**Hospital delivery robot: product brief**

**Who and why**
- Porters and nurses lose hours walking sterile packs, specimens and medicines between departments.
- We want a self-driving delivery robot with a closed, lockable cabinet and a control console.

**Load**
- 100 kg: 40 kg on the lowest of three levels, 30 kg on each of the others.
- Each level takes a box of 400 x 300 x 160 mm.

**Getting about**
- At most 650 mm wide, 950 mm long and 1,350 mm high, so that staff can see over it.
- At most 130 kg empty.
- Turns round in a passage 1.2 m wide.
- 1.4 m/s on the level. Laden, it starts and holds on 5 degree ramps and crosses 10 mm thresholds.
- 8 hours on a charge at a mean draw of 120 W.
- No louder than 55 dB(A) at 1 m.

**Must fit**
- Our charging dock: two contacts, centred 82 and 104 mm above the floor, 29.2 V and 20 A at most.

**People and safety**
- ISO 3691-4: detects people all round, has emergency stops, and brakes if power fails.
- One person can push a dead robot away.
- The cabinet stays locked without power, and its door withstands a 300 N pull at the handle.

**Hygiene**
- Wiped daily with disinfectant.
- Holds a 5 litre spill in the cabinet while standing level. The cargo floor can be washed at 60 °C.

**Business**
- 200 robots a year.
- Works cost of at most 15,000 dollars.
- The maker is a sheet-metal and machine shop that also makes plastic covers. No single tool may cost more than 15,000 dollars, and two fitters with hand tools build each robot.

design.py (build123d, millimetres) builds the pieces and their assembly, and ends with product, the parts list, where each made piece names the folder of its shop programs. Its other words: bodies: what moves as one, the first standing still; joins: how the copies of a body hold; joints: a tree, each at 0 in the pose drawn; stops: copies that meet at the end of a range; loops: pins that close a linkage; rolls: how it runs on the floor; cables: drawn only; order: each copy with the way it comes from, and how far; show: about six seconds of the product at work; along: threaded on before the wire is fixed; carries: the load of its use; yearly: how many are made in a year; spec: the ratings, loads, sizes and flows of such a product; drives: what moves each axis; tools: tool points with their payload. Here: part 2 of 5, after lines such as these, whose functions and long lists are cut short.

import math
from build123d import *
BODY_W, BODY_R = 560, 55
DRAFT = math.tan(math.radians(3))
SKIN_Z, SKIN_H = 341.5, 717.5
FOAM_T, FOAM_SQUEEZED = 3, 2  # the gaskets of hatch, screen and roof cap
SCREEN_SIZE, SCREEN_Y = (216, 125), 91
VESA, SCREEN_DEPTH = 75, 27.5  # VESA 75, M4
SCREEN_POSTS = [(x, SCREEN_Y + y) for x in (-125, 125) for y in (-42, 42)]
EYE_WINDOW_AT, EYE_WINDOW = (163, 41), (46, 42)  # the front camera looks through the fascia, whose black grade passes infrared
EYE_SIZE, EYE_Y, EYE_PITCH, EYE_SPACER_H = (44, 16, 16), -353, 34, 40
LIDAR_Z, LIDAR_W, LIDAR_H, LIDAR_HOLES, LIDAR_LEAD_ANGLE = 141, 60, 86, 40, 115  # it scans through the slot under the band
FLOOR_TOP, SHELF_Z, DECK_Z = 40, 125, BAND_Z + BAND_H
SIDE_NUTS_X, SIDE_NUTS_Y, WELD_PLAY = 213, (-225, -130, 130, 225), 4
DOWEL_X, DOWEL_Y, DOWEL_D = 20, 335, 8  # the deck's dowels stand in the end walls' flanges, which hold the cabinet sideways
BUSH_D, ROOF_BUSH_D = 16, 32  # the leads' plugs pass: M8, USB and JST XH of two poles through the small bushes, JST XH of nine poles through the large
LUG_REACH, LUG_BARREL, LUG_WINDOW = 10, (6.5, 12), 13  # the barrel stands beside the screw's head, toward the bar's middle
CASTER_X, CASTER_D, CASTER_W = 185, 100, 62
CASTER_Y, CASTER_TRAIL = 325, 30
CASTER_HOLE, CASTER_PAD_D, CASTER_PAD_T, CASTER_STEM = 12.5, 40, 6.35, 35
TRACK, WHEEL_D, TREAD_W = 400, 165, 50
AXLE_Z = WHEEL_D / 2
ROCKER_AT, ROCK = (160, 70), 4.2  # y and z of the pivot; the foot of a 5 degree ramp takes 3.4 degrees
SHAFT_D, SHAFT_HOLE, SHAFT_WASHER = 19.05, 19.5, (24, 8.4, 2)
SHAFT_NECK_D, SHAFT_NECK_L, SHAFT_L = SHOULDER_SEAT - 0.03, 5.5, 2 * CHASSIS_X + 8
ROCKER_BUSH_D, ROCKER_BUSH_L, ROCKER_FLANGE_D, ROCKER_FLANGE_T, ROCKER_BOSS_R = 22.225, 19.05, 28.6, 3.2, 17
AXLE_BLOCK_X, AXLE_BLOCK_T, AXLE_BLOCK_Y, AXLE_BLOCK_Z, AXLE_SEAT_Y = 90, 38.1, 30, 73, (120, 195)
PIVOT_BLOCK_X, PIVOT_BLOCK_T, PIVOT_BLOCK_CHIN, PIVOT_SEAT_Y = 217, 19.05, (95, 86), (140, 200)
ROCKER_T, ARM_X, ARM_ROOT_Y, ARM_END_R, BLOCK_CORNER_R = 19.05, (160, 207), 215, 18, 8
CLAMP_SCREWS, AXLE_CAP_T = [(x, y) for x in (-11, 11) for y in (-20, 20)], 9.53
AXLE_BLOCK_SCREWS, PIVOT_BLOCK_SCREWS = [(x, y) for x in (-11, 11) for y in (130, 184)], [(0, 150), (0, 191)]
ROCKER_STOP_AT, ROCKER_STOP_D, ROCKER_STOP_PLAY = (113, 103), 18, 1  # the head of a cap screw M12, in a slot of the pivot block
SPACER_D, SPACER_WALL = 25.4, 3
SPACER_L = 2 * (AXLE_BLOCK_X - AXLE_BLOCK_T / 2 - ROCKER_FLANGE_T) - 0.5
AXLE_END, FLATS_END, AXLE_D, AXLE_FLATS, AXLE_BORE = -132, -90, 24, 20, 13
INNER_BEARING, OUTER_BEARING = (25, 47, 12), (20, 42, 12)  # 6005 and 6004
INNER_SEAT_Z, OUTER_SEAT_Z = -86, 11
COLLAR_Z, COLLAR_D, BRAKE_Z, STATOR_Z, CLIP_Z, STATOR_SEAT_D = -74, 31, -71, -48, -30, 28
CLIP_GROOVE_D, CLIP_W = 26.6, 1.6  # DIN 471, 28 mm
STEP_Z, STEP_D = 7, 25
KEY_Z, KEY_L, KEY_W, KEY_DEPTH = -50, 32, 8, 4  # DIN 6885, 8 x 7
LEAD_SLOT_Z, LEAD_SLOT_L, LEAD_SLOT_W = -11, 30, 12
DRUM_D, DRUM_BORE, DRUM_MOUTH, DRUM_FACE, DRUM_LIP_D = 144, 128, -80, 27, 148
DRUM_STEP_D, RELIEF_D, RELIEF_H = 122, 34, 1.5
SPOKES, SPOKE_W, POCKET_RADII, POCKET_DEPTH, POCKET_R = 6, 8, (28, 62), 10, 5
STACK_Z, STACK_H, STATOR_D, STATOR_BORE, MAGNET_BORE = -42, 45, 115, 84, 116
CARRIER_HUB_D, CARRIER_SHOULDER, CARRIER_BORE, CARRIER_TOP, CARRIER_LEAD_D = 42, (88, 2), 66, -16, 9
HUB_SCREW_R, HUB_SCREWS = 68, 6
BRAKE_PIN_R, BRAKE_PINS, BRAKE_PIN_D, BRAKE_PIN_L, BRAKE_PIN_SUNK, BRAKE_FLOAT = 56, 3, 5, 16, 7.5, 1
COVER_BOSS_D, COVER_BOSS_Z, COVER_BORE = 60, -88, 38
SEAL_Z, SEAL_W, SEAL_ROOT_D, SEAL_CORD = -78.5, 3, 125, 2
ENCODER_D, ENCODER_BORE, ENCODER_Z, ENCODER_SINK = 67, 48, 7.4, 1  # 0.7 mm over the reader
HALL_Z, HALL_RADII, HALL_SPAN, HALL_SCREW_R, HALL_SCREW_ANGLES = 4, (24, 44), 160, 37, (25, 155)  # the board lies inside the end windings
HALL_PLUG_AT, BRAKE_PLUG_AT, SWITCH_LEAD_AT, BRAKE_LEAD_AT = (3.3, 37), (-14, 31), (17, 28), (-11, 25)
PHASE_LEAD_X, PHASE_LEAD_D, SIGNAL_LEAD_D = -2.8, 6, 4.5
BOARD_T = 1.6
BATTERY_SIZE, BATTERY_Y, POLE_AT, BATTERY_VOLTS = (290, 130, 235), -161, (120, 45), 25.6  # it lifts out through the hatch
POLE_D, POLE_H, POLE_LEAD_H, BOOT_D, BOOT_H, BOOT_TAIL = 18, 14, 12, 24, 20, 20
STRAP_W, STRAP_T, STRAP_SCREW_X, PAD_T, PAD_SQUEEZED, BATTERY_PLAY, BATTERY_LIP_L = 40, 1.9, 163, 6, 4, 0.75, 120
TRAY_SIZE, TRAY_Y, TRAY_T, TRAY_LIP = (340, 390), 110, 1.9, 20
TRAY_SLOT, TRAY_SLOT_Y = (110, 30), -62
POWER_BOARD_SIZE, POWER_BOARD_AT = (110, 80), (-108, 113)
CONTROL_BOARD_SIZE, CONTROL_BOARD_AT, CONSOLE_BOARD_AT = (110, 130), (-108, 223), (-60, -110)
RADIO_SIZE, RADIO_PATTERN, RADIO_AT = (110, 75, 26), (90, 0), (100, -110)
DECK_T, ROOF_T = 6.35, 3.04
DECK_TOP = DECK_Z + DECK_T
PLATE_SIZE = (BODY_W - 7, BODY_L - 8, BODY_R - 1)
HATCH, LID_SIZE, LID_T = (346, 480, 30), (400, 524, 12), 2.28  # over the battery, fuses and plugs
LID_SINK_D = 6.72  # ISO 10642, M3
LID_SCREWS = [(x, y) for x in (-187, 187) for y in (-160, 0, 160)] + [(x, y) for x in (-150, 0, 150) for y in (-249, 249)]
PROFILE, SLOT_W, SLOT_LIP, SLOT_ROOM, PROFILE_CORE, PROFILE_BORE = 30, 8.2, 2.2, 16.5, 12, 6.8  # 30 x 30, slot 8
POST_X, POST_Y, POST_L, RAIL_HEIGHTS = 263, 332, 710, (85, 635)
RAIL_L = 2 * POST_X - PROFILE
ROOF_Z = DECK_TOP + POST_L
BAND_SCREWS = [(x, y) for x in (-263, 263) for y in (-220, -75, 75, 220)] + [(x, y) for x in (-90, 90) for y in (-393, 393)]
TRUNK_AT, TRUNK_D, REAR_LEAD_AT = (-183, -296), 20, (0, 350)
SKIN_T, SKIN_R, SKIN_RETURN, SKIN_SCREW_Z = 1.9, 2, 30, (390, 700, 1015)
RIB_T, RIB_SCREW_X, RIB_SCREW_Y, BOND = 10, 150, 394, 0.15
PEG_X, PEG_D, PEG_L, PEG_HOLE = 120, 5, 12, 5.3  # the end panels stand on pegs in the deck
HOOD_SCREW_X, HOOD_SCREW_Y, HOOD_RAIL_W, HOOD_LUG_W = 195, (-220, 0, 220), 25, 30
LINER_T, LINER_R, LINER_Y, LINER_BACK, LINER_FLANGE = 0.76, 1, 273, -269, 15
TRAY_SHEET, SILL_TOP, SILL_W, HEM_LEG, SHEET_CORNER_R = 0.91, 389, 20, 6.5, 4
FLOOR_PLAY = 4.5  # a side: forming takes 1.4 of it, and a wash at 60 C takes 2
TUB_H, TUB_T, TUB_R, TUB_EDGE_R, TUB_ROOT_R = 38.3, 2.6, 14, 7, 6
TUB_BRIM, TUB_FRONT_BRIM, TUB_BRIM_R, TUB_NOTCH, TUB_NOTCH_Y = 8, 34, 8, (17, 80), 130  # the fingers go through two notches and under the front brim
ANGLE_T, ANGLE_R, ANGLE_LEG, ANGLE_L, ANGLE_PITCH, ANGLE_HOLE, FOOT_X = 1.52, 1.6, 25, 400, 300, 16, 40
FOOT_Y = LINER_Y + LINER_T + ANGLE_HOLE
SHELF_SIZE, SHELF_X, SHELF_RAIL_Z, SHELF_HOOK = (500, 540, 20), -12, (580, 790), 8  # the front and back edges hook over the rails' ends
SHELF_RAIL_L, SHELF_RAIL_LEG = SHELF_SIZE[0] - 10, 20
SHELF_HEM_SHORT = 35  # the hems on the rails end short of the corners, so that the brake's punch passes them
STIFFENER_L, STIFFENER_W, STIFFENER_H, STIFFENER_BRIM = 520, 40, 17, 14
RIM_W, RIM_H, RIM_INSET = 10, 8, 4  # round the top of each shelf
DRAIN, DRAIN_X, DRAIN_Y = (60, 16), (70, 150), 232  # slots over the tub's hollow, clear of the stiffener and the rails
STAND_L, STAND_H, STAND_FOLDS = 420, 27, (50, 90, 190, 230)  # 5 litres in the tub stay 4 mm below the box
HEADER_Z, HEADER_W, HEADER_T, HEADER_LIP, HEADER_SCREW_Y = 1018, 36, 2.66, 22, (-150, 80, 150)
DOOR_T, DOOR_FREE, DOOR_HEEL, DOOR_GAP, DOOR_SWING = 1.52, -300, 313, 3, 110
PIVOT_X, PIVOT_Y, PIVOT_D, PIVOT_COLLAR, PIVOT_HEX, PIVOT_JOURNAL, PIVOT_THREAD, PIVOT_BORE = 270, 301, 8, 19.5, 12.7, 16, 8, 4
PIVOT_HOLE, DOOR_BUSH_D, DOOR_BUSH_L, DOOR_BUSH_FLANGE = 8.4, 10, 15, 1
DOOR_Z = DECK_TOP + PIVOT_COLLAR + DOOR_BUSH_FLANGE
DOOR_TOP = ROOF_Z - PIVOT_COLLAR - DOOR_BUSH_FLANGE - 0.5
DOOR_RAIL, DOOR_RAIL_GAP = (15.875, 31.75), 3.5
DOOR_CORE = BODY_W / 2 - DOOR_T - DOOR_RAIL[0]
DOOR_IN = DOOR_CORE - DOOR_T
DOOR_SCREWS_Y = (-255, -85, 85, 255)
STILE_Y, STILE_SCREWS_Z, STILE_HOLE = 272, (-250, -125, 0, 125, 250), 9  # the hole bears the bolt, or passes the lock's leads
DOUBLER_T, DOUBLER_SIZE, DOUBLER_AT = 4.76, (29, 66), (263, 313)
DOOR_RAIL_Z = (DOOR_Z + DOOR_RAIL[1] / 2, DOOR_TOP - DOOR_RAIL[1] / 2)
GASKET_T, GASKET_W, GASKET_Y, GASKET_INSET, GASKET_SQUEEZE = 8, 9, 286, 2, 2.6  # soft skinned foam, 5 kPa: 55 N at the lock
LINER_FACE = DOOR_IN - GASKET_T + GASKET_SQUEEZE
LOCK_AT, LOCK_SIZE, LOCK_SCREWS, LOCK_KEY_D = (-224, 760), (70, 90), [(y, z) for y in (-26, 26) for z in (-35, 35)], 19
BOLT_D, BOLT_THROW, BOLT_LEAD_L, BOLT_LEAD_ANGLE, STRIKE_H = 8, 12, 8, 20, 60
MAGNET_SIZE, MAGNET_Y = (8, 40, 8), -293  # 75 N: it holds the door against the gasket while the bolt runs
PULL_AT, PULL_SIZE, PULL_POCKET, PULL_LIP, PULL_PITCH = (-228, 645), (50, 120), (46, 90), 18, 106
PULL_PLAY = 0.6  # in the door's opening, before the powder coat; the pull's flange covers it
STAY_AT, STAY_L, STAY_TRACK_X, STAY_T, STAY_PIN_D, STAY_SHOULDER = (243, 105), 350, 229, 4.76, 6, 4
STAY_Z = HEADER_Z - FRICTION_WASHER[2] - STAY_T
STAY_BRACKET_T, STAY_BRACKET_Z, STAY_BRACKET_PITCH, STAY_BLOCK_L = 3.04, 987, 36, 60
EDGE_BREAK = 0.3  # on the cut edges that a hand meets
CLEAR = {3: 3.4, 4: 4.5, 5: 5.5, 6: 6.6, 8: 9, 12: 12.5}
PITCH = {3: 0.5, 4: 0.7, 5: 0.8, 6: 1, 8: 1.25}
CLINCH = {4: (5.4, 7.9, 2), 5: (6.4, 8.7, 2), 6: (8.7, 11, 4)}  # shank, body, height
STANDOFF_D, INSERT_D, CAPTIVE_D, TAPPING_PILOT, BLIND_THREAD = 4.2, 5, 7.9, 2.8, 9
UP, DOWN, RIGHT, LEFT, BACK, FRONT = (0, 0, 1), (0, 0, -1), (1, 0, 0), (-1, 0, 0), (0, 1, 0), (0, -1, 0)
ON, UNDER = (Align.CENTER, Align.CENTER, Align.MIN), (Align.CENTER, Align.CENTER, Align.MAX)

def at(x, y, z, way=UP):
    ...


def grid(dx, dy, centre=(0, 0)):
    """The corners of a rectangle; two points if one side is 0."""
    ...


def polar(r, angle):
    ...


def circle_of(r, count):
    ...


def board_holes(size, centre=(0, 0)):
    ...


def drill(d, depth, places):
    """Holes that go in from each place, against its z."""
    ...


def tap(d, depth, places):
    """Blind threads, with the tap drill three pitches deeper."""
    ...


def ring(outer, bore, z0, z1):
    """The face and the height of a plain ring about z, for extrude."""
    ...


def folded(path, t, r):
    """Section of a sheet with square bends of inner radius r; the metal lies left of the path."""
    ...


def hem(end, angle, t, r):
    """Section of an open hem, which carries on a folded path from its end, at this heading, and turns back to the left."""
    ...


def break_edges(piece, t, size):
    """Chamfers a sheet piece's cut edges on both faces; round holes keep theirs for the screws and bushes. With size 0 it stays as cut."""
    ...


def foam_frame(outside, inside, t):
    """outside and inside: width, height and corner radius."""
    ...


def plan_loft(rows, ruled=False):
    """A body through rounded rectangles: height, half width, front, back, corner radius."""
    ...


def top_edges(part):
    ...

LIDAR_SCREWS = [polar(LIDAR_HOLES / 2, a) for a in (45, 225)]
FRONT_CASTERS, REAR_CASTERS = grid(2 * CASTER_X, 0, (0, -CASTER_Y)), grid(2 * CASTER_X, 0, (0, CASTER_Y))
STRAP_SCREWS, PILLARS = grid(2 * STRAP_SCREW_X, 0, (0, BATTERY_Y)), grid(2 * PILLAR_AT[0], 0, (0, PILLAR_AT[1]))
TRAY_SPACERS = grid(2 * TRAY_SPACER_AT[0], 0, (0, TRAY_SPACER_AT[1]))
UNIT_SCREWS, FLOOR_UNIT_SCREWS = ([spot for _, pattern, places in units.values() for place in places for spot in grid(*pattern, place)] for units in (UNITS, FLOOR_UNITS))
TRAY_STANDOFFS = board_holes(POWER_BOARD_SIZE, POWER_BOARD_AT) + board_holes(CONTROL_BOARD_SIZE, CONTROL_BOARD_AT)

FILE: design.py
def make_tray():
    x = TRAY_SIZE[0] / 2
    with BuildPart() as tray:
        extrude(Plane.XZ.offset(-TRAY_Y) * folded([(x, -TRAY_LIP), (x, 0), (-x, 0), (-x, -TRAY_LIP)], TRAY_T, 2), amount=TRAY_SIZE[1] / 2, both=True)
        with BuildSketch():
            with Locations((0, TRAY_SLOT_Y)):
                RectangleRounded(*TRAY_SLOT, 8)
            for d, spots in ((CLEAR[4], UNIT_SCREWS), (STANDOFF_D, TRAY_STANDOFFS), (CLEAR[5], PILLARS + TRAY_SPACERS)):
                with Locations(*spots):
                    Circle(d / 2)
        extrude(amount=-TRAY_T, mode=Mode.SUBTRACT)
    return tray.part


def board_blank(size):
    with BuildPart() as board:
        with BuildSketch():
            RectangleRounded(*size, 3)
            with Locations(*board_holes(size)):
                Circle(1.6, mode=Mode.SUBTRACT)
        extrude(amount=BOARD_T)
    return board.part


def make_power_board():
    return board_blank(POWER_BOARD_SIZE)


def make_control_board():
    return board_blank(CONTROL_BOARD_SIZE)


# ---------------------------------------------------------------- Suspension
# The blocks lie flat: their x and y are the robot's y and z.
LEAD_IN, SHAFT_CHAMFER, SHOULDER_CHAMFER, SHAFT_THREAD, BLOCK_THREAD = 0.5, 1, 0.3, 21, 18
AXLE_SLOT, AXLE_SLOT_R = (AXLE_D + 0.1, AXLE_Z + AXLE_FLATS / 2 - AXLE_BLOCK_Z), 5.6  # less deep than the flats, so that the cap squeezes
ROCKER_SCREWS = [(x0 + x, y) for x0, spots in ((AXLE_BLOCK_X, AXLE_BLOCK_SCREWS), (PIVOT_BLOCK_X, PIVOT_BLOCK_SCREWS)) for x, y in spots]


def make_rocker_shaft():
    """The shoulder lies at z = 0."""
    with BuildPart() as shaft:
        extrude(*ring(SHAFT_D, 0, 0, SHAFT_L))
        chamfer(top_edges(shaft), SHAFT_CHAMFER)
        chamfer(shaft.faces().sort_by(Axis.Z)[0].edges(), SHOULDER_CHAMFER)
        extrude(*ring(SHAFT_NECK_D, 0, -SHAFT_NECK_L, 0))
        chamfer(shaft.faces().sort_by(Axis.Z)[0].edges(), LEAD_IN)
        tap(8, SHAFT_THREAD, [at(0, 0, -SHAFT_NECK_L, DOWN)])
    return shaft.part


def make_rocker_spacer():
    with BuildPart() as spacer:
        extrude(*ring(SPACER_D, SPACER_D - 2 * SPACER_WALL, 0, SPACER_L))
    return spacer.part


def on_boss(angle):
    """The point of the boss round the pivot at this angle."""
    return tuple(Vector(ROCKER_AT) + Vector(polar(ROCKER_BOSS_R, angle)))[:2]


def round_off(sketch, r, *corners):
    for corner in corners:
        fillet(sketch.vertices().sort_by_distance((*corner, 0))[0], r)


def axle_block_profile():
    (front, rear), (slot_w, slot_depth) = AXLE_SEAT_Y, AXLE_SLOT
    throat, nose, heel = (front + 10, AXLE_BLOCK_Z), (-AXLE_BLOCK_Y, SHELF_Z - 23), (rear, SHELF_Z - 25)
    with BuildSketch() as profile:
        with BuildLine():
            Polyline(on_boss(-25), heel, (rear, SHELF_Z), (front - 10, SHELF_Z), nose, (-AXLE_BLOCK_Y, AXLE_BLOCK_Z), throat, on_boss(-130))
            ThreePointArc(on_boss(-130), on_boss(-90), on_boss(-25))
        make_face()
        round_off(profile, BLOCK_CORNER_R, throat, nose, heel)
        with Locations((0, AXLE_BLOCK_Z)):
            RectangleRounded(slot_w, 2 * slot_depth, AXLE_SLOT_R, mode=Mode.SUBTRACT)
    return profile.sketch


def pivot_block_profile():
    (front, _), rear = PIVOT_BLOCK_CHIN, PIVOT_SEAT_Y[1]
    brow, heel = (front, SHELF_Z), (rear, SHELF_Z - 25)
    with BuildSketch() as profile:
        with BuildLine():
            Polyline(on_boss(-35), heel, (rear, SHELF_Z), brow, PIVOT_BLOCK_CHIN, on_boss(-120))
            ThreePointArc(on_boss(-120), on_boss(-90), on_boss(-35))
        make_face()
        round_off(profile, BLOCK_CORNER_R, heel, brow, PIVOT_BLOCK_CHIN)
    return profile.sketch


def stop_slot():
    """Its ends meet the stop screw's head at the ends of the rocker's swing."""
    lever = Vector(ROCKER_STOP_AT) - Vector(ROCKER_AT)
    swing = 2 * (lever.length * math.sin(math.radians(ROCK)) - ROCKER_STOP_PLAY)
    with BuildSketch() as slot:
        with Locations(Vector(ROCKER_AT) + lever * math.cos(math.radians(ROCK))):
            SlotCenterToCenter(swing, ROCKER_STOP_D + 2 * ROCKER_STOP_PLAY, rotation=90 + math.degrees(math.atan2(lever.Y, lever.X)))
    return slot.sketch


def rocker_block(profile, t, screws):
    """With the seat of the bush, and the threads for the rocker plate."""
    with BuildPart() as block:
        extrude(profile, amount=t / 2, both=True)
        with Locations(ROCKER_AT):
            Hole(ROCKER_BUSH_D / 2)
        chamfer([e for e in block.edges().filter_by(GeomType.CIRCLE) if abs(e.radius - ROCKER_BUSH_D / 2) < 0.01], LEAD_IN)
        tap(6, BLOCK_THREAD, [at(y, SHELF_Z, x, BACK) for x, y in screws])
    return block.part


def make_axle_block():
    with BuildPart() as block:
        add(rocker_block(axle_block_profile(), AXLE_BLOCK_T, AXLE_BLOCK_SCREWS))
        tap(6, BLOCK_THREAD, [at(y, AXLE_BLOCK_Z, x, FRONT) for x, y in CLAMP_SCREWS])
    return block.part


def make_pivot_block():
    with BuildPart() as block:
        add(rocker_block(pivot_block_profile(), PIVOT_BLOCK_T, PIVOT_BLOCK_SCREWS))
        extrude(stop_slot(), amount=PIVOT_BLOCK_T, both=True, mode=Mode.SUBTRACT)
    return block.part


def make_rocker_plate():
    """Joins the two blocks and reaches back to the caster; turned over, it serves the left side."""
    inner, finger, outer = AXLE_BLOCK_X - AXLE_BLOCK_T / 2, AXLE_BLOCK_X + AXLE_BLOCK_T / 2, PIVOT_BLOCK_X + PIVOT_BLOCK_T / 2
    (tip, back), (front, seat) = AXLE_SEAT_Y, PIVOT_SEAT_Y
    end = [(CASTER_X + x, CASTER_Y + y) for x, y in (polar(ARM_END_R, a) for a in (0, 90, 180))]
    hollows = [(finger, front), (ARM_X[1], ARM_ROOT_Y), (ARM_X[0], ARM_ROOT_Y), (ARM_X[0] - ARM_ROOT_Y + back, back)]
    with BuildPart() as plate:
        with BuildSketch() as outline:
            with BuildLine():
                Polyline(end[2], *hollows[2:], (inner, back), (inner, tip), (finger, tip), hollows[0], (outer, front), (outer, seat), hollows[1], end[0])
                ThreePointArc(*end)
            make_face()
            round_off(outline, 5, *hollows)
            for d, spots in ((CLEAR[6], ROCKER_SCREWS), (CASTER_HOLE, REAR_CASTERS[1:])):
                with Locations(*spots):
                    Circle(d / 2, mode=Mode.SUBTRACT)
        extrude(amount=ROCKER_T)
    return plate.part


def make_axle_cap():
    with BuildPart() as cap:
        with BuildSketch():
            RectangleRounded(AXLE_BLOCK_T, 2 * AXLE_BLOCK_Y, 4)
            with Locations(*CLAMP_SCREWS):
                Circle(CLEAR[6] / 2, mode=Mode.SUBTRACT)
        extrude(amount=AXLE_CAP_T)
    return cap.part


# ---------------------------------------------------------------- Hub motor
SEAT_FIT, HOUSING_FIT = -0.015, -0.02  # the outer rings turn and are pressed into N7 seats against a shoulder; the inner ones slide on
SHOULDER_Z = OUTER_SEAT_Z - 0.2  # end float, so that the cover's screws don't load the bearings
INNER_HOUSING, OUTER_HOUSING = INNER_BEARING[1] + HOUSING_FIT, OUTER_BEARING[1] + HOUSING_FIT
AXLE_TIP = OUTER_SEAT_Z + OUTER_BEARING[2]
AXLE_STEPS = [  # diameter, from, to
    (AXLE_D, AXLE_END, FLATS_END),
    (INNER_BEARING[0] + SEAT_FIT, FLATS_END, COLLAR_Z),
    (COLLAR_D, COLLAR_Z, BRAKE_Z),
    (STATOR_SEAT_D, BRAKE_Z, STEP_Z),
    (STEP_D, STEP_Z, SHOULDER_Z),
    (OUTER_BEARING[0] + SEAT_FIT, SHOULDER_Z, AXLE_TIP),
]


def make_axle():
    with BuildPart() as axle:
        for d, z0, z1 in AXLE_STEPS:
            extrude(*ring(d, AXLE_BORE, z0, z1))
        rims = axle.edges().filter_by(GeomType.CIRCLE)
        chamfer([rims.filter_by_position(Axis.Z, z - 0.1, z + 0.1).sort_by(SortBy.RADIUS)[-1] for z in (AXLE_END, STEP_Z, AXLE_TIP)], LEAD_IN)
        extrude(*ring(COLLAR_D, CLIP_GROOVE_D, CLIP_Z, CLIP_Z + CLIP_W), mode=Mode.SUBTRACT)
        with Locations(*[(0, y, AXLE_END) for _, y in grid(0, AXLE_FLATS + 10)]):
            Box(COLLAR_D, 10, FLATS_END - AXLE_END, align=ON, mode=Mode.SUBTRACT)
        with BuildSketch(Plane.ZX.offset(STATOR_SEAT_D / 2 - KEY_DEPTH)):
            with Locations((KEY_Z, 0)):
                SlotOverall(KEY_L, KEY_W)
        extrude(amount=KEY_W, mode=Mode.SUBTRACT)
        with BuildSketch(Plane.ZX):
            with Locations((LEAD_SLOT_Z, 0)):
                SlotOverall(LEAD_SLOT_L, LEAD_SLOT_W)
        extrude(amount=COLLAR_D, mode=Mode.SUBTRACT)
    return axle.part


HUB_THREAD = 11
DRUM_INSIDE = [  # radius and z, from the mouth inward
    (DRUM_BORE / 2 + 1, DRUM_MOUTH), (DRUM_BORE / 2, DRUM_MOUTH + 1), (DRUM_BORE / 2, STACK_Z + STACK_H),
    (DRUM_STEP_D / 2, STACK_Z + STACK_H), (DRUM_STEP_D / 2, OUTER_SEAT_Z - ENCODER_SINK),
    (ENCODER_D / 2 + 0.05, OUTER_SEAT_Z - ENCODER_SINK), (ENCODER_D / 2 + 0.05, OUTER_SEAT_Z),
    (OUTER_HOUSING / 2 + LEAD_IN, OUTER_SEAT_Z), (OUTER_HOUSING / 2, OUTER_SEAT_Z + LEAD_IN), (OUTER_HOUSING / 2, AXLE_TIP),
    (RELIEF_D / 2, AXLE_TIP), (RELIEF_D / 2, AXLE_TIP + RELIEF_H),
]
DRUM_OUTSIDE = [
    (DRUM_D / 2 - LEAD_IN, DRUM_MOUTH), (DRUM_D / 2, DRUM_MOUTH + LEAD_IN), (DRUM_D / 2, TREAD_W / 2),
    (DRUM_LIP_D / 2, TREAD_W / 2), (DRUM_LIP_D / 2, DRUM_FACE),
]


def drum_pockets():
    with BuildSketch() as pockets:
        Circle(POCKET_RADII[1])
        Circle(POCKET_RADII[0], mode=Mode.SUBTRACT)
        with PolarLocations(POCKET_RADII[1], SPOKES):
            Rectangle(2 * POCKET_RADII[1], SPOKE_W, mode=Mode.SUBTRACT)
        fillet(pockets.vertices(), POCKET_R)
    return pockets.sketch


def make_drum():
    with BuildPart() as drum:
        with BuildSketch(Plane.XZ):
            Polygon(*DRUM_OUTSIDE, (0, DRUM_FACE), (0, AXLE_TIP + RELIEF_H), *DRUM_INSIDE[::-1], align=None)
        revolve(axis=Axis.Z)
        extrude(Pos(0, 0, DRUM_FACE - POCKET_DEPTH) * drum_pockets(), amount=POCKET_DEPTH, mode=Mode.SUBTRACT)
        chamfer(top_edges(drum), EDGE_BREAK)
        tap(4, HUB_THREAD, [at(x, y, DRUM_MOUTH, DOWN) for x, y in circle_of(HUB_SCREW_R, HUB_SCREWS)])
    return drum.part


BRAKE_PIN_SPOTS, BRAKE_PIN_SEAT, BRAKE_PIN_PILOT = circle_of(BRAKE_PIN_R, BRAKE_PINS), BRAKE_PIN_D - 0.03, 4.8
SPIGOT_D = DRUM_BORE - 0.05
COVER_OUTSIDE = [
    (SPIGOT_D / 2 - LEAD_IN, COLLAR_Z), (SPIGOT_D / 2, COLLAR_Z - LEAD_IN), (SPIGOT_D / 2, DRUM_MOUTH),
    (DRUM_D / 2 - EDGE_BREAK, DRUM_MOUTH), (DRUM_D / 2, DRUM_MOUTH - EDGE_BREAK), (DRUM_D / 2, INNER_SEAT_Z),
]
COVER_INSIDE = [
    (INNER_HOUSING / 2 + LEAD_IN, COLLAR_Z), (INNER_HOUSING / 2, COLLAR_Z - LEAD_IN), (INNER_HOUSING / 2, INNER_SEAT_Z),
    (COVER_BORE / 2, INNER_SEAT_Z), (COVER_BORE / 2, COVER_BOSS_Z),
]


def make_hub_cover():
    with BuildPart() as cover:
        with BuildSketch(Plane.XZ):
            Polygon(*COVER_INSIDE, (COVER_BOSS_D / 2, COVER_BOSS_Z), (COVER_BOSS_D / 2, INNER_SEAT_Z), *COVER_OUTSIDE[::-1], align=None)
        revolve(axis=Axis.Z)
        boss, flange = cover.faces().filter_by(Plane.XY).group_by(Axis.Z)[:2]
        chamfer([*boss.edges(), flange.edges().sort_by(SortBy.RADIUS)[-1]], EDGE_BREAK)
        extrude(*ring(DRUM_BORE + 1, SEAL_ROOT_D, SEAL_Z, SEAL_Z + SEAL_W), mode=Mode.SUBTRACT)
        with Locations(*circle_of(HUB_SCREW_R, HUB_SCREWS)):
            Hole(CLEAR[4] / 2)
        drill(BRAKE_PIN_SEAT, BRAKE_PIN_SUNK + 0.5, [Pos(x, y, COLLAR_Z) for x, y in BRAKE_PIN_SPOTS])
        with Locations(*[(x, y, COLLAR_Z - BRAKE_PIN_SUNK - 0.5) for x, y in BRAKE_PIN_SPOTS]):  # the drill's point
            Cone(0, BRAKE_PIN_PILOT / 2, 0.3 * BRAKE_PIN_PILOT, align=UNDER, mode=Mode.SUBTRACT)
    return cover.part


def make_tread():
    with BuildPart() as tread:
        extrude(*ring(WHEEL_D, DRUM_D + 0.1, -TREAD_W / 2, TREAD_W / 2))
        fillet(tread.edges().filter_by(GeomType.CIRCLE).group_by(SortBy.RADIUS)[-1], 6)
    return tread.part


HALL_SCREWS = [polar(HALL_SCREW_R, a) for a in HALL_SCREW_ANGLES]
KEYWAY_W, KEYWAY_TOP, HALL_SPACER_H, SPACER_THREAD = KEY_W + 0.02, STATOR_SEAT_D / 2 + 3.3, HALL_Z - CARRIER_TOP, 8


def make_hall_board():
    with BuildPart() as board:
        with BuildSketch():
            Circle(HALL_RADII[1])
            Circle(HALL_RADII[0], mode=Mode.SUBTRACT)
            Polygon((0, 0), *[polar(3 * HALL_RADII[1], 90 + k * HALL_SPAN / 2) for k in (-1, 0, 1)], align=None, mode=Mode.INTERSECT)
            with Locations(*HALL_SCREWS):
                Circle(1.6, mode=Mode.SUBTRACT)
        extrude(amount=BOARD_T)
    return board.part


def keyed_bore(z0, z1):
    with BuildSketch(Plane.XY.offset(z0)) as bore:
        Circle(STATOR_SEAT_D / 2 + 0.01)
        Rectangle(KEYWAY_W, KEYWAY_TOP, align=(Align.CENTER, Align.MIN))
    return bore.sketch, z1 - z0


CARRIER_SEAT_D, CARRIER_FIT, CARRIER_BACK = STATOR_BORE - 0.08, STATOR_SEAT_D + 0.03, STACK_Z - CARRIER_SHOULDER[1]
CARRIER_OUTSIDE = [  # radius and z, from the rim's face down
    (CARRIER_SEAT_D / 2 - LEAD_IN, CARRIER_TOP), (CARRIER_SEAT_D / 2, CARRIER_TOP - LEAD_IN), (CARRIER_SEAT_D / 2, STACK_Z),
    (CARRIER_SHOULDER[0] / 2, STACK_Z), (CARRIER_SHOULDER[0] / 2, CARRIER_BACK),
]
CARRIER_INSIDE = [(CARRIER_BORE / 2, CARRIER_TOP), (CARRIER_BORE / 2, CLIP_Z), (CARRIER_FIT / 2, CLIP_Z), (CARRIER_FIT / 2, STATOR_Z + LEAD_IN), (CARRIER_FIT / 2 + LEAD_IN, STATOR_Z)]


def make_stator_carrier():
    """Keyed on the axle between brake and circlip. The stator is bonded on against its shoulder, and its rim carries the Hall board."""
    with BuildPart() as carrier:
        with BuildSketch(Plane.XZ):
            Polygon(*CARRIER_INSIDE, (CARRIER_HUB_D / 2, STATOR_Z), (CARRIER_HUB_D / 2, CARRIER_BACK), *CARRIER_OUTSIDE[::-1], align=None)
        revolve(axis=Axis.Z)
        with Locations((0, 0, STATOR_Z)):
            Box(KEYWAY_W, KEYWAY_TOP, CLIP_Z - STATOR_Z, align=(Align.CENTER, Align.MIN, Align.MIN), mode=Mode.SUBTRACT)
        tap(3, SPACER_THREAD, [Pos(x, y, CARRIER_TOP) for x, y in HALL_SCREWS])
        drill(CARRIER_LEAD_D, CLIP_Z - CARRIER_BACK, [Pos(*BRAKE_LEAD_AT, CLIP_Z)])
    return carrier.part


def make_stator():
    with BuildPart() as stator:
        extrude(*ring(STATOR_D, STATOR_BORE, STACK_Z, STACK_Z + STACK_H))
        chamfer(stator.edges().filter_by(GeomType.CIRCLE).group_by(SortBy.RADIUS)[0], LEAD_IN)
        with BuildSketch(Plane.XY.offset(STACK_Z)):
            with PolarLocations(STATOR_D / 2, 27, 180 / 27):
                Rectangle(6, 2.5)
        extrude(amount=STACK_H, mode=Mode.SUBTRACT)
        with BuildSketch(Plane.XY.offset(STACK_Z - 5)):
            with PolarLocations(49.5, 27):
                Rectangle(9, 9.4)
        extrude(amount=STACK_H + 10)
    return stator.part


def make_magnet_ring():
    with BuildPart() as rotor:
        extrude(*ring(DRUM_BORE - 0.08, MAGNET_BORE, STACK_Z, STACK_Z + STACK_H))
        chamfer(rotor.edges().filter_by(GeomType.CIRCLE).group_by(SortBy.RADIUS)[-1], LEAD_IN)
        with BuildSketch(Plane.XY.offset(STACK_Z)):
            with PolarLocations(MAGNET_BORE / 2, 30):
                Rectangle(6, 1)
        extrude(amount=STACK_H, mode=Mode.SUBTRACT)
    return rotor.part


def make_brake_body():
    with BuildPart() as brake:
        extrude(*ring(60, 0, BRAKE_Z + 0.5, STATOR_Z))
        extrude(*ring(36, 0, BRAKE_Z, STATOR_Z))
        extrude(*ring(100, 0, BRAKE_Z + 0.5, BRAKE_Z + 3.5))
        extrude(*ring(100, 0, BRAKE_Z + 7, STATOR_Z - 0.5))
        extrude(*keyed_bore(BRAKE_Z, STATOR_Z), mode=Mode.SUBTRACT)
    return brake.part


def make_brake_disc():
    back, front = COLLAR_Z + BRAKE_FLOAT, BRAKE_Z + 6.7
    with BuildPart() as disc:
        extrude(*ring(121, 103, back, front))
        extrude(*ring(121, 66, BRAKE_Z + 3.8, front))
        with Locations(*[at(x, y, back, DOWN) for x, y in BRAKE_PIN_SPOTS]):
            CounterSinkHole(BRAKE_PIN_D / 2 + 0.1, BRAKE_PIN_D / 2 + 0.1 + LEAD_IN, counter_sink_angle=90)
    return disc.part


def make_key():
    with BuildPart() as key:
        with BuildSketch(Plane.ZX):
            SlotOverall(KEY_L - 0.2, KEY_W)
        extrude(amount=7)
    return key.part


def make_circlip():
    with BuildPart() as clip:
        extrude(*ring(34, CLIP_GROOVE_D, 0, CLIP_W - 0.1))
        with Locations((0, -15)):
            Box(3, 10, 2 * CLIP_W, mode=Mode.SUBTRACT)
    return clip.part


def make_axle_seal():
    """Shuts the axle's bore and grips both leads."""
    with BuildPart() as seal:
        extrude(*ring(AXLE_BORE + 1.1, 0, 0, 10))
        extrude(*ring(18, 0, -2, 0))
        for x, d in ((PHASE_LEAD_X, PHASE_LEAD_D), (HALL_PLUG_AT[0], SIGNAL_LEAD_D)):
            drill(d, 12, [Pos(x, 0, 10)])
    return seal.part


def make_ring(outer, bore, height, edge=0):
    with BuildPart() as part:
        extrude(*ring(outer, bore, 0, height))
        if edge:
            chamfer(part.edges().filter_by(GeomType.CIRCLE), edge)
    return part.part


def make_inner_ring(bore, outer, width):
    return make_ring(bore + 7, bore, width, 0.4)


def make_outer_ring(bore, outer, width):
    return make_ring(outer, bore + 7.2, width, 0.4)


def make_seal():
    with BuildPart() as seal:
        Torus((SEAL_ROOT_D + SEAL_CORD) / 2, SEAL_CORD / 2)
    return seal.part


# ---------------------------------------------------------------- Deck and frame
DECK_SCREWS = [(i * SIDE_NUTS_X, y) for i in (1, -1) for y in SIDE_NUTS_Y]
DECK_DOWELS, DOWEL_SEAT = grid(0, 2 * DOWEL_Y, (DOWEL_X, 0)), DOWEL_D - 0.03
PEGS, PEG_SEAT = grid(2 * PEG_X, 2 * RIB_SCREW_Y), PEG_D - 0.03
DECK_SEATS = [(DOWEL_SEAT, DECK_DOWELS), (PEG_SEAT, PEGS)]
POSTS = grid(2 * POST_X, 2 * POST_Y)
LINER_SCREWS = grid(ANGLE_PITCH, 2 * FOOT_Y, (FOOT_X, 0))
RIB_SCREWS = grid(2 * RIB_SCREW_X, 2 * RIB_SCREW_Y)
HEADER_SCREWS = [(LINER_FACE - HEADER_LIP + 7.5, y) for y in HEADER_SCREW_Y]
HOOD_SCREWS = [(x, y) for x in (HOOD_SCREW_X, -HOOD_SCREW_X) for y in HOOD_SCREW_Y]
EYE_SPACERS = grid(EYE_PITCH, 0, (EYE_WINDOW_AT[0], EYE_Y))
DECK_THREADS = [(3, PITCH[3], LID_SCREWS), (4, PITCH[4], BAND_SCREWS), (TRUNK_D, 1.5, [TRUNK_AT])]

def plate_outline():
    """Deck and roof, with notches for the skins' returns."""
    with BuildSketch() as outline:
        RectangleRounded(*PLATE_SIZE)
        with Locations(*grid(BODY_W, 2 * POST_Y + PROFILE + 6)):
            RectangleRounded(2 * SKIN_RETURN + 4, 7, 1, mode=Mode.SUBTRACT)
    return outline.sketch


def make_deck():
    with BuildPart() as deck:
        with BuildSketch():
            add(plate_outline())
            RectangleRounded(*HATCH, mode=Mode.SUBTRACT)
            with Locations(*DECK_SCREWS):  # the side walls may stand where welding has left them
                SlotCenterToCenter(WELD_PLAY, CLEAR[6], mode=Mode.SUBTRACT)
            for d, spots in (*DECK_SEATS, (CLEAR[8], POSTS), (CLEAR[4], LINER_SCREWS),
                             (PIVOT_HOLE, [(PIVOT_X, PIVOT_Y)]), *((d, spots) for d, _, spots in DECK_THREADS)):
                with Locations(*spots):
                    Circle(d / 2, mode=Mode.SUBTRACT)
        extrude(amount=DECK_T)
    return deck.part


def make_hatch_lid():
    with BuildPart() as lid:
        with BuildSketch():
            RectangleRounded(*LID_SIZE)
        extrude(amount=LID_T)
        with Locations(*[(x, y, LID_T) for x, y in LID_SCREWS]):
            CounterSinkHole(CLEAR[3] / 2, LID_SINK_D / 2, counter_sink_angle=90)
    return lid.part


def make_hatch_gasket():
    with BuildPart() as gasket:
        with BuildSketch():
            RectangleRounded(*LID_SIZE)
            RectangleRounded(*HATCH, mode=Mode.SUBTRACT)
            with Locations(*LID_SCREWS):
                Circle(CLEAR[3] / 2, mode=Mode.SUBTRACT)
        extrude(amount=FOAM_T)
    return gasket.part


def make_pivot_doubler():
    """Lies on the roof plate, and ties the door's upper pivot to the post."""
    with BuildPart() as doubler:
        with BuildSketch():
            with Locations(DOUBLER_AT):
                RectangleRounded(*DOUBLER_SIZE, 4)
            for d, spot in ((PIVOT_HOLE, (PIVOT_X, PIVOT_Y)), (CLEAR[8], (POST_X, POST_Y))):
                with Locations(spot):
                    Circle(d / 2, mode=Mode.SUBTRACT)
        extrude(amount=DOUBLER_T)
    return doubler.part


def make_roof_plate():
    with BuildPart() as roof:
        with BuildSketch():
            add(plate_outline())
            for d, spots in (
                (CLEAR[8], POSTS),
                (CLEAR[4], LINER_SCREWS + HEADER_SCREWS + RIB_SCREWS + grid(*RADIO_PATTERN, RADIO_AT)),
                (CAPTIVE_D, HOOD_SCREWS),
                (STANDOFF_D, board_holes(CONTROL_BOARD_SIZE, CONSOLE_BOARD_AT)),
                (CLEAR[3], EYE_SPACERS),
                (ROOF_BUSH_D, [TRUNK_AT, REAR_LEAD_AT]),
                (PIVOT_HOLE, [(PIVOT_X, PIVOT_Y)]),
            ):
                with Locations(*spots):
                    Circle(d / 2, mode=Mode.SUBTRACT)
        extrude(amount=ROOF_T)
    return roof.part


def profile_section():
    """30 x 30 slotted profile."""
    face, core = PROFILE / 2, PROFILE_CORE / 2
    slot = [(face + 1, SLOT_W / 2), (face - SLOT_LIP, SLOT_W / 2), (face - SLOT_LIP, SLOT_ROOM / 2), (core + 3.75, SLOT_ROOM / 2), (core, SLOT_ROOM / 2 - 3.75)]
    with BuildSketch() as section:
        RectangleRounded(PROFILE, PROFILE, 2)
        with PolarLocations(0, 4):
            Polygon(*slot, *[(x, -y) for x, y in slot[::-1]], align=None, mode=Mode.SUBTRACT)
        Circle(PROFILE_BORE / 2, mode=Mode.SUBTRACT)
    return section.sketch


PROFILE_THREAD, KEY_HOLE_D = 22, 7


def make_post():
    with BuildPart() as post:
        extrude(profile_section(), amount=POST_L)
        drill(8, PROFILE_THREAD, [at(0, 0, 0, DOWN), at(0, 0, POST_L)])
        drill(KEY_HOLE_D, PROFILE, [at(PROFILE / 2, 0, z, RIGHT) for z in RAIL_HEIGHTS])
    return post.part


def make_rail():
    with BuildPart() as rail:
        extrude(profile_section(), amount=RAIL_L)
        drill(8, PROFILE_THREAD, [at(0, 0, 0, DOWN), at(0, 0, RAIL_L)])
    return rail.part


SKIN_Y = POST_Y + PROFILE / 2 + SKIN_T


def make_side_skin(edge=EDGE_BREAK):
    """The outer face lies at x = 0."""
    with BuildPart() as skin:
        extrude(folded([(-SKIN_RETURN, -SKIN_Y), (0, -SKIN_Y), (0, SKIN_Y), (-SKIN_RETURN, SKIN_Y)], SKIN_T, SKIN_R), amount=SKIN_H, dir=UP)
        drill(CLEAR[5], 2 * SKIN_Y, [at(POST_X - BODY_W / 2, SKIN_Y, z - SKIN_Z, BACK) for z in SKIN_SCREW_Z])
        break_edges(skin, SKIN_T, edge)
    return skin.part


def make_door_skin(edge=EDGE_BREAK):
    with BuildPart() as skin:
        add(make_side_skin(edge=0))
        with BuildSketch(Plane.YZ):
            with Locations(((DOOR_FREE + DOOR_HEEL) / 2, (DOOR_Z + DOOR_TOP) / 2 - SKIN_Z)):
                RectangleRounded(DOOR_HEEL - DOOR_FREE + 2 * DOOR_GAP, DOOR_TOP - DOOR_Z + 2 * DOOR_GAP, 3)
        extrude(amount=-SKIN_T, mode=Mode.SUBTRACT)
        break_edges(skin, SKIN_T, edge)
    return skin.part


def make_screen_bracket():
    with BuildPart() as bracket:
        with BuildSketch():
            RectangleRounded(270, 104, 10)
            with Locations(*grid(160, 0)):
                RectangleRounded(50, 60, 8, mode=Mode.SUBTRACT)
            with Locations(*grid(VESA, VESA), *[(x, y - SCREEN_Y) for x, y in SCREEN_POSTS]):
                Circle(CLEAR[4] / 2, mode=Mode.SUBTRACT)
        extrude(amount=-SKIN_T)
    return bracket.part


# ---------------------------------------------------------------- Cargo space
def make_liner_side():
    """The flange that takes the door's gasket ends in a hem."""
    end = (LINER_FACE, LINER_Y + LINER_FLANGE - LINER_R - LINER_T)
    with BuildPart() as side:
        extrude(folded([(LINER_BACK + LINER_R, LINER_Y), (LINER_FACE, LINER_Y), end], LINER_T, LINER_R), amount=POST_L / 2, both=True)
        extrude(hem(end, 90, LINER_T, LINER_R), amount=POST_L / 2, both=True)
    return side.part


def make_liner_back():
    """Its flanges lap the sides."""
    half = [(LINER_BACK, LINER_Y + LINER_T), (LINER_BACK + LINER_FLANGE, LINER_Y + LINER_T)]
    with BuildPart() as back:
        extrude(folded([(x, -y) for x, y in half[::-1]] + half, LINER_T, LINER_R), amount=POST_L / 2, both=True)
    return back.part


TUB_FRONT, TUB_BACK = LINER_FACE - SILL_W - FLOOR_PLAY, LINER_BACK + LINER_T + FLOOR_PLAY
TUB_HALF_L, TUB_HALF_W = (TUB_FRONT - TUB_BACK) / 2, LINER_Y - FLOOR_PLAY


def tub_body(wall=0):
    """As it is formed, upside down: the hollow on a plate, whose top is a face of the brim."""
    half_l, half_w, brim = TUB_HALF_L - (TUB_BRIM + TUB_FRONT_BRIM) / 2, TUB_HALF_W - TUB_BRIM, TUB_T - wall
    rows = [(z, wall + DRAFT * z) for z in (-1, TUB_H - wall)]
    with BuildPart() as body:
        with Locations(((TUB_BRIM - TUB_FRONT_BRIM) / 2, 0)):
            add(plan_loft([(z, half_l - inset, inset - half_w, half_w - inset, TUB_R - inset) for z, inset in rows], ruled=True))
        fillet(top_edges(body), TUB_EDGE_R - wall)
        with Locations((0, 0, brim)):
            Box(2 * TUB_HALF_L + 60, 2 * TUB_HALF_W + 60, 20, align=UNDER)
        fillet(body.faces().filter_by(Plane.XY).sort_by(Axis.Z)[1].inner_wires()[0].edges(), TUB_ROOT_R - brim)
    return body.part


def tub_outline():
    depth, width = TUB_NOTCH
    with BuildSketch() as outline:
        Rectangle(2 * TUB_HALF_L, 2 * TUB_HALF_W)
        with Locations(*grid(0, 2 * TUB_NOTCH_Y, (TUB_HALF_L, 0))):
            Rectangle(2 * depth, width, mode=Mode.SUBTRACT)
        fillet(outline.vertices(), TUB_BRIM_R)
    return outline.sketch


def make_liner_floor():
    """A seamless tub that holds a spill of 8 litres, and lifts out by its brim to be washed."""
    with BuildPart() as floor:
        add(tub_body())
        add(tub_body(TUB_T), mode=Mode.SUBTRACT)
        extrude(tub_outline(), amount=2 * TUB_H, both=True, mode=Mode.INTERSECT)
    return floor.part


def make_tub_stand():
    """One sheet folded into three ridges, which carry the lowest box above a spill; its feet stand on z = 0."""
    crest = STAND_H - TRAY_SHEET
    ridge, trough, flank, foot = STAND_FOLDS
    half = [(ridge, crest), (ridge, 0), (trough, 0), (trough, crest), (flank, crest), (flank, 0), (foot, 0)]
    with BuildPart() as stand:
        extrude(Plane.YZ * folded([(-y, z) for y, z in half[::-1]] + half, TRAY_SHEET, LINER_R), amount=STAND_L / 2, both=True)
        ends = stand.edges().filter_by(Axis.Z).group_by(Axis.Y)
        fillet([*ends[0], *ends[-1]], SHEET_CORNER_R)
    return stand.part


def make_sill():
    """Carries the gasket's bottom face, which lies at x = 0; the edge beside the tub is hemmed."""
    end = (ANGLE_R + ANGLE_T - SILL_W, SILL_TOP)
    with BuildPart() as sill:
        extrude(Plane.XZ * folded([(0, DECK_TOP), (0, SILL_TOP), end], ANGLE_T, ANGLE_R), amount=LINER_Y, both=True)
        extrude(Plane.XZ * hem(end, 180, ANGLE_T, ANGLE_R), amount=LINER_Y, both=True)
    return sill.part


def make_shelf():
    """A sheet with four edges folded down and hemmed, their corners rounded; its top lies at z = 0."""
    length, width, height = SHELF_SIZE
    bend = LINER_R + TRAY_SHEET
    with BuildPart() as shelf:
        for plane, half, along, edge, short in ((Plane.XZ, length / 2, width / 2, height + SHELF_HOOK, SHEET_CORNER_R + 1), (Plane.YZ, width / 2, length / 2, height, SHELF_HEM_SHORT)):
            drop = bend - edge
            extrude(plane * folded([(half, drop), (half, 0), (-half, 0), (-half, drop)], TRAY_SHEET, LINER_R), amount=along - bend, both=True)
            fillet([e for e in shelf.edges().filter_by(Axis((0, 0, 0), plane.x_dir)).filter_by_position(Axis.Z, drop - 0.1, drop + 0.1) if e.length < bend], SHEET_CORNER_R)
            for turn in (0, 180):
                extrude(Rot(0, 0, turn) * (plane * hem((-half, drop), -90, TRAY_SHEET, LINER_R)), amount=along - bend - short, both=True)
        with BuildSketch():  # a spill drains into the tub
            with Locations(*[spot for x in DRAIN_X for spot in grid(2 * x, 2 * DRAIN_Y)]):
                SlotOverall(*DRAIN)
        extrude(amount=-TRAY_SHEET, mode=Mode.SUBTRACT)
    return shelf.part


def make_shelf_rim():
    """Keeps a spill on the shelf until it has drained."""
    length, width = SHELF_SIZE[0] - 2 * RIM_INSET, SHELF_SIZE[1] - 2 * RIM_INSET
    return foam_frame((length, width, 6), (length - 2 * RIM_W, width - 2 * RIM_W, 3), RIM_H)


def make_shelf_rail():
    """Its heel lies on the x axis."""
    with BuildPart() as rail:
        extrude(Plane.YZ * folded([(0, SHELF_RAIL_LEG), (0, 0), (SHELF_RAIL_LEG, 0)], ANGLE_T, ANGLE_R), amount=SHELF_RAIL_L / 2, both=True)
        fillet([*rail.edges().filter_by(Axis.Z).group_by(Axis.Y)[-1], *rail.edges().filter_by(Axis.Y).group_by(Axis.Z)[-1]], SHEET_CORNER_R)
    return rail.part


def make_stiffener():
    half = [(STIFFENER_W / 2 + STIFFENER_BRIM, 0), (STIFFENER_W / 2, 0), (STIFFENER_W / 2, TRAY_SHEET - STIFFENER_H)]
    with BuildPart() as hat:
        extrude(Plane.XZ * folded(half + [(-x, z) for x, z in half[::-1]], TRAY_SHEET, LINER_R), amount=STIFFENER_L / 2, both=True)
    return hat.part


def make_liner_angle():
    """Holds the liner to deck and roof; its heel lies on the x axis."""
    with BuildPart() as angle:
        extrude(Plane.YZ * folded([(0, ANGLE_LEG), (0, 0), (ANGLE_LEG, 0)], ANGLE_T, ANGLE_R), amount=ANGLE_L / 2, both=True)
        drill(CLINCH[4][0], ANGLE_T, [Pos(x, y, ANGLE_T) for x, y in grid(ANGLE_PITCH, 0, (0, ANGLE_HOLE))])
    return angle.part


def stay_slider(swing):
    """Where the stay's pin stands in the header's slot when the door is open by swing."""
    knuckle = Vector(STAY_AT[0] - PIVOT_X, STAY_AT[1] - PIVOT_Y).rotate(Axis.Z, swing) + Vector(PIVOT_X, PIVOT_Y)
    return knuckle.Y - math.sqrt(STAY_L**2 - (knuckle.X - STAY_TRACK_X) ** 2)


def make_header():
    """Carries the gasket's top face and the stay's slot, and is screwed to the roof; its heel lies on the y axis."""
    first, last, width = stay_slider(0) - 4, stay_slider(DOOR_SWING) - 0.15, STAY_PIN_D + 0.4
    with BuildPart() as header:
        extrude(Plane.XZ * folded([(-HEADER_W, 0), (0, 0), (0, ROOF_Z - HEADER_Z), (-HEADER_LIP, ROOF_Z - HEADER_Z)], HEADER_T, 2.7), amount=LINER_Y, both=True)
        drill(CLINCH[4][0], HEADER_T, [Pos(x - LINER_FACE, y, ROOF_Z - HEADER_Z) for x, y in HEADER_SCREWS])
        with BuildSketch():
            with Locations((STAY_TRACK_X - LINER_FACE, (first + last) / 2)):
                SlotCenterToCenter(last - first, width, rotation=90)
        extrude(amount=HEADER_T, mode=Mode.SUBTRACT)
    return header.part


# ---------------------------------------------------------------- Door
def make_door_pan(edge=EDGE_BREAK):
    """The outer face lies at x = 0."""
    depth = BODY_W / 2 - DOOR_IN
    with BuildPart() as pan:
        extrude(folded([(-depth, DOOR_FREE), (0, DOOR_FREE), (0, DOOR_HEEL), (-depth, DOOR_HEEL)], DOOR_T, 1.6), amount=DOOR_TOP - DOOR_Z, dir=UP)
        with BuildSketch(Plane.YZ):
            with Locations((LOCK_AT[0], LOCK_AT[1] - DOOR_Z)):
                Circle(LOCK_KEY_D / 2 + 0.25)
            with Locations((PULL_AT[0], PULL_AT[1] - DOOR_Z)):
                RectangleRounded(PULL_SIZE[0] + PULL_PLAY, PULL_SIZE[1] + PULL_PLAY, 5)
        extrude(amount=-DOOR_T, mode=Mode.SUBTRACT)
        with Locations((PIVOT_X - BODY_W / 2 + BOLT_D / 2 + 0.5, DOOR_FREE, LOCK_AT[1] - DOOR_Z)):
            Box(depth, 2 * DOOR_T, BOLT_D + 2, align=(Align.MAX, Align.CENTER, Align.CENTER), mode=Mode.SUBTRACT)
        break_edges(pan, DOOR_T, edge)
    return pan.part


DOOR_RAIL_Y = (DOOR_FREE + DOOR_RAIL_GAP, DOOR_HEEL - DOOR_RAIL_GAP)


def make_door_rail():
    """The face that takes the lining lies at x = 0."""
    depth, height = DOOR_RAIL
    with BuildPart() as rail:
        with Locations((0, DOOR_RAIL_Y[0], 0)):
            Box(depth, DOOR_RAIL_Y[1] - DOOR_RAIL_Y[0], height, align=(Align.MIN, Align.MIN, Align.CENTER))
        drill(DOOR_BUSH_D, height, [Pos(PIVOT_X - DOOR_CORE, PIVOT_Y, height / 2)])
        tap(4, BLIND_THREAD, [at(0, y, 0, LEFT) for y in DOOR_SCREWS_Y])
    return rail.part


DOOR_MIDDLE, STILE_L = (DOOR_Z + DOOR_TOP) / 2, DOOR_TOP - DOOR_Z - 2 * DOOR_RAIL[1] - 1
RAIL_SCREWS = [(y, z) for z in DOOR_RAIL_Z for y in DOOR_SCREWS_Y]
STILE_SCREWS = [(y, DOOR_MIDDLE + z) for y in (-STILE_Y, STILE_Y) for z in STILE_SCREWS_Z]
LINING_SCREWS = RAIL_SCREWS + STILE_SCREWS + [(LOCK_AT[0] + y, LOCK_AT[1] + z) for y, z in LOCK_SCREWS] + grid(0, PULL_PITCH, PULL_AT)
STAY_BRACKET_SCREWS = grid(STAY_BRACKET_PITCH, 0, (STAY_AT[1], STAY_BRACKET_Z))


def make_door_stile():
    """Bonded into the door; the face that takes the lining lies at x = 0."""
    depth = DOOR_RAIL[0]
    with BuildPart() as stile:
        Box(depth, depth, STILE_L, align=(Align.MIN, Align.CENTER, Align.CENTER))
        drill(STILE_HOLE, depth, [at(PIVOT_X - DOOR_CORE, depth / 2, LOCK_AT[1] - DOOR_MIDDLE, BACK)])
        tap(4, BLIND_THREAD, [at(0, 0, z, LEFT) for z in STILE_SCREWS_Z])
    return stile.part


def make_door_lining():
    with BuildPart() as lining:
        with BuildSketch():
            with Locations(((DOOR_FREE + DOOR_HEEL) / 2, 0)):
                RectangleRounded(DOOR_HEEL - DOOR_FREE - 2 * DOOR_T - 1, DOOR_TOP - DOOR_Z, 2)
            with Locations(*[(y, z - DOOR_MIDDLE) for y, z in LINING_SCREWS + STAY_BRACKET_SCREWS]):
                Circle(CLEAR[4] / 2, mode=Mode.SUBTRACT)
        extrude(amount=DOOR_T)
    return lining.part


GASKET_OUTSIDE = (2 * GASKET_Y, DOOR_TOP - DOOR_Z - 2 * GASKET_INSET, GASKET_W + 3)
GASKET_INSIDE = (GASKET_OUTSIDE[0] - 2 * GASKET_W, GASKET_OUTSIDE[1] - 2 * GASKET_W, 3)


def make_gasket():
    return foam_frame(GASKET_OUTSIDE, GASKET_INSIDE, GASKET_T)


PIVOT_PLAY, PIVOT_CHAMFER, PIVOT_RELIEF, PIVOT_SHANK, PIVOT_NUT_H = 0.1, 0.7, (6.6, 1.6), 17, 8


def make_pivot_pin():
    """The collar stands on z = 0, with the thread M8 x 1 below it; the bore takes the lock's cable."""
    with BuildPart() as pin:
        with BuildSketch():
            RegularPolygon(PIVOT_HEX / 2, 6, major_radius=False)
        extrude(amount=PIVOT_COLLAR)
        extrude(*ring(PIVOT_D - PIVOT_PLAY, 0, PIVOT_COLLAR, PIVOT_COLLAR + PIVOT_JOURNAL))
        extrude(*ring(PIVOT_THREAD, 0, -PIVOT_SHANK, 0))
        chamfer([*top_edges(pin), *pin.faces().sort_by(Axis.Z)[0].edges()], PIVOT_CHAMFER)
        extrude(*ring(PIVOT_THREAD + 1, PIVOT_RELIEF[0], -PIVOT_RELIEF[1], 0), mode=Mode.SUBTRACT)
        Hole(PIVOT_BORE / 2)
    return pin.part


def make_stay():
    with BuildPart() as stay:
        with BuildSketch():
            with Locations((STAY_L / 2, 0)):
                SlotCenterToCenter(STAY_L, 16)
            with Locations((0, 0), (STAY_L, 0)):
                Circle(2.5, mode=Mode.SUBTRACT)
        extrude(amount=STAY_T)
    return stay.part


STAY_BRACKET_TOP = STAY_Z - 0.5


def make_stay_bracket():
    """The heel lies on the y axis."""
    reach, drop = DOOR_IN - STAY_AT[0], STAY_BRACKET_TOP - STAY_BRACKET_Z
    with BuildPart() as bracket:
        extrude(Plane.XZ * folded([(0, -drop - 12), (0, 0), (-reach - 10, 0)], STAY_BRACKET_T, 3.2), amount=STAY_BLOCK_L / 2, both=True)
        drill(STAY_PIN_D + 0.3, STAY_BRACKET_T, [Pos(-reach, 0, 0)])
        drill(CLEAR[4], STAY_BRACKET_T, [at(0, y, -drop, RIGHT) for y, _ in grid(STAY_BRACKET_PITCH, 0)])
    return bracket.part


def make_stay_block():
    """Bonded into the door behind the stay's bracket; the face that takes the lining lies at x = 0."""
    depth, height = DOOR_RAIL
    with BuildPart() as block:
        Box(depth, STAY_BLOCK_L, height, align=(Align.MIN, Align.CENTER, Align.CENTER))
        tap(4, BLIND_THREAD, [at(0, y, 0, LEFT) for y, _ in grid(STAY_BRACKET_PITCH, 0)])
    return block.part


STRIKE_SCREWS = [(POST_X, LOCK_AT[1] + z) for z in (-20, 20)]


def make_strike():
    """Lies on the post's face at y = 0, with its screws on x = 0; the slots set the gasket's squeeze. The short leg takes the bolt, the long one the magnet."""
    heel, toe = PIVOT_X + BOLT_D / 2 + 0.3 + SKIN_T - POST_X, DOOR_IN - MAGNET_SIZE[2] - SKIN_T - POST_X
    reach = MAGNET_Y + MAGNET_SIZE[0] / 2 + POST_Y - PROFILE / 2
    with BuildPart() as strike:
        extrude(folded([(toe, reach), (toe, 0), (heel, 0), (heel, 15.5)], SKIN_T, SKIN_R), amount=STRIKE_H / 2, both=True)
        with BuildSketch(Plane.XZ):
            with Locations(*[(0, z - LOCK_AT[1]) for _, z in STRIKE_SCREWS]):
                SlotCenterToCenter(2, CLEAR[5])
        extrude(amount=-SKIN_T, mode=Mode.SUBTRACT)
    return strike.part


# ---------------------------------------------------------------- Bought units
def make_caster_stem():
    with BuildPart() as stem:
        extrude(*ring(40, 0, SHELF_Z - 6, SHELF_Z))
        extrude(*ring(12, 0, SHELF_Z - 36, SHELF_Z + CASTER_STEM))
    return stem.part


def make_caster_fork():
    axle = CASTER_D / 2
    with BuildPart() as fork:
        with BuildSketch(Plane.YZ):
            with Locations((CASTER_TRAIL, axle)):
                Circle(axle - 4)
            Polygon((-15, axle), (CASTER_TRAIL + 32, axle + 32), (18, SHELF_Z - 16), (-15, SHELF_Z - 16), align=None)
            with Locations((CASTER_TRAIL, axle)):
                Circle(6.05, mode=Mode.SUBTRACT)
        extrude(amount=8.5, both=True)
        extrude(*ring(44, 0, CASTER_D + 2, SHELF_Z - 6))
        drill(12.1, 31, [Pos(0, 0, SHELF_Z - 6)])
    return fork.part


def make_caster_wheels():
    r, half = CASTER_D / 2, CASTER_W / 2
    with BuildPart() as wheels:
        with BuildSketch(Plane.XZ) as section:
            Polygon((0, 0), (6, 0), (6, 9), (r, 9), (r, half), (r - 11, half), (r - 11, half - 2), (r - 13, half - 2), (r - 14, half), (0, half), align=None)
            fillet(section.vertices().group_by(Axis.X)[-1], 4)
        revolve(axis=Axis.Z)
        mirror(about=Plane.XY)
    return wheels.part


def make_lidar():
    with BuildPart() as lidar:
        with BuildSketch():
            RectangleRounded(LIDAR_W, LIDAR_W, 18, rotation=LIDAR_LEAD_ANGLE)
        extrude(amount=50)
        with Locations((0, 0, 50)):
            Cone(27, 23, LIDAR_H - 50, align=ON)
        fillet(top_edges(lidar), 3)
        drill(3, 6, [at(x, y, 0, DOWN) for x, y in LIDAR_SCREWS])
    return lidar.part


def make_battery():
    with BuildPart() as battery:
        Box(*BATTERY_SIZE, align=ON)
        fillet(battery.edges().filter_by(Axis.Z), 8)
        chamfer(battery.edges().filter_by(Plane.XY), 2)
        with Locations(*[(x, y, BATTERY_SIZE[2]) for x, y in grid(2 * POLE_AT[0], 0, (0, POLE_AT[1]))]):
            Cylinder(POLE_D / 2, POLE_H, align=ON)
        with Locations((0, POLE_AT[1], BATTERY_SIZE[2])):
            Cylinder(6, 8, align=ON)
    return battery.part


def make_pole_boot():
    """Stretched over a pole and its lug; the cable leaves through the tail, along y."""
    with BuildPart() as boot:
        Cylinder(BOOT_D / 2, BOOT_H, align=ON)
        fillet(top_edges(boot), 2)
        with Locations(at(0, 0, POLE_LEAD_H, BACK)):
            Cylinder(5.5, BOOT_TAIL, align=ON)
            Cylinder(3.5, BOOT_TAIL, align=ON, mode=Mode.SUBTRACT)
        drill(POLE_D - 0.4, BOOT_H - 3, [at(0, 0, 0, DOWN)])
    return boot.part


def make_cable_lug():
    """The palm lies on z = 0, round the screw; the barrel stands up beside it."""
    barrel_d, barrel_h = LUG_BARREL
    with BuildPart() as lug:
        with BuildSketch():
            Circle(5)
            Rectangle(LUG_REACH, barrel_d - 1, align=(Align.MAX, Align.CENTER))
            Circle(5.3 / 2, mode=Mode.SUBTRACT)
        extrude(amount=1)
        with Locations((-LUG_REACH, 0)):
            Cylinder(barrel_d / 2, barrel_h, align=ON)
        drill(5, 3, [Pos(-LUG_REACH, 0, barrel_h)])
    return lug.part


def make_battery_pad():
    with BuildPart() as pad:
        Box(BATTERY_SIZE[0] - 30, STRAP_W, PAD_T, align=UNDER)
    return pad.part
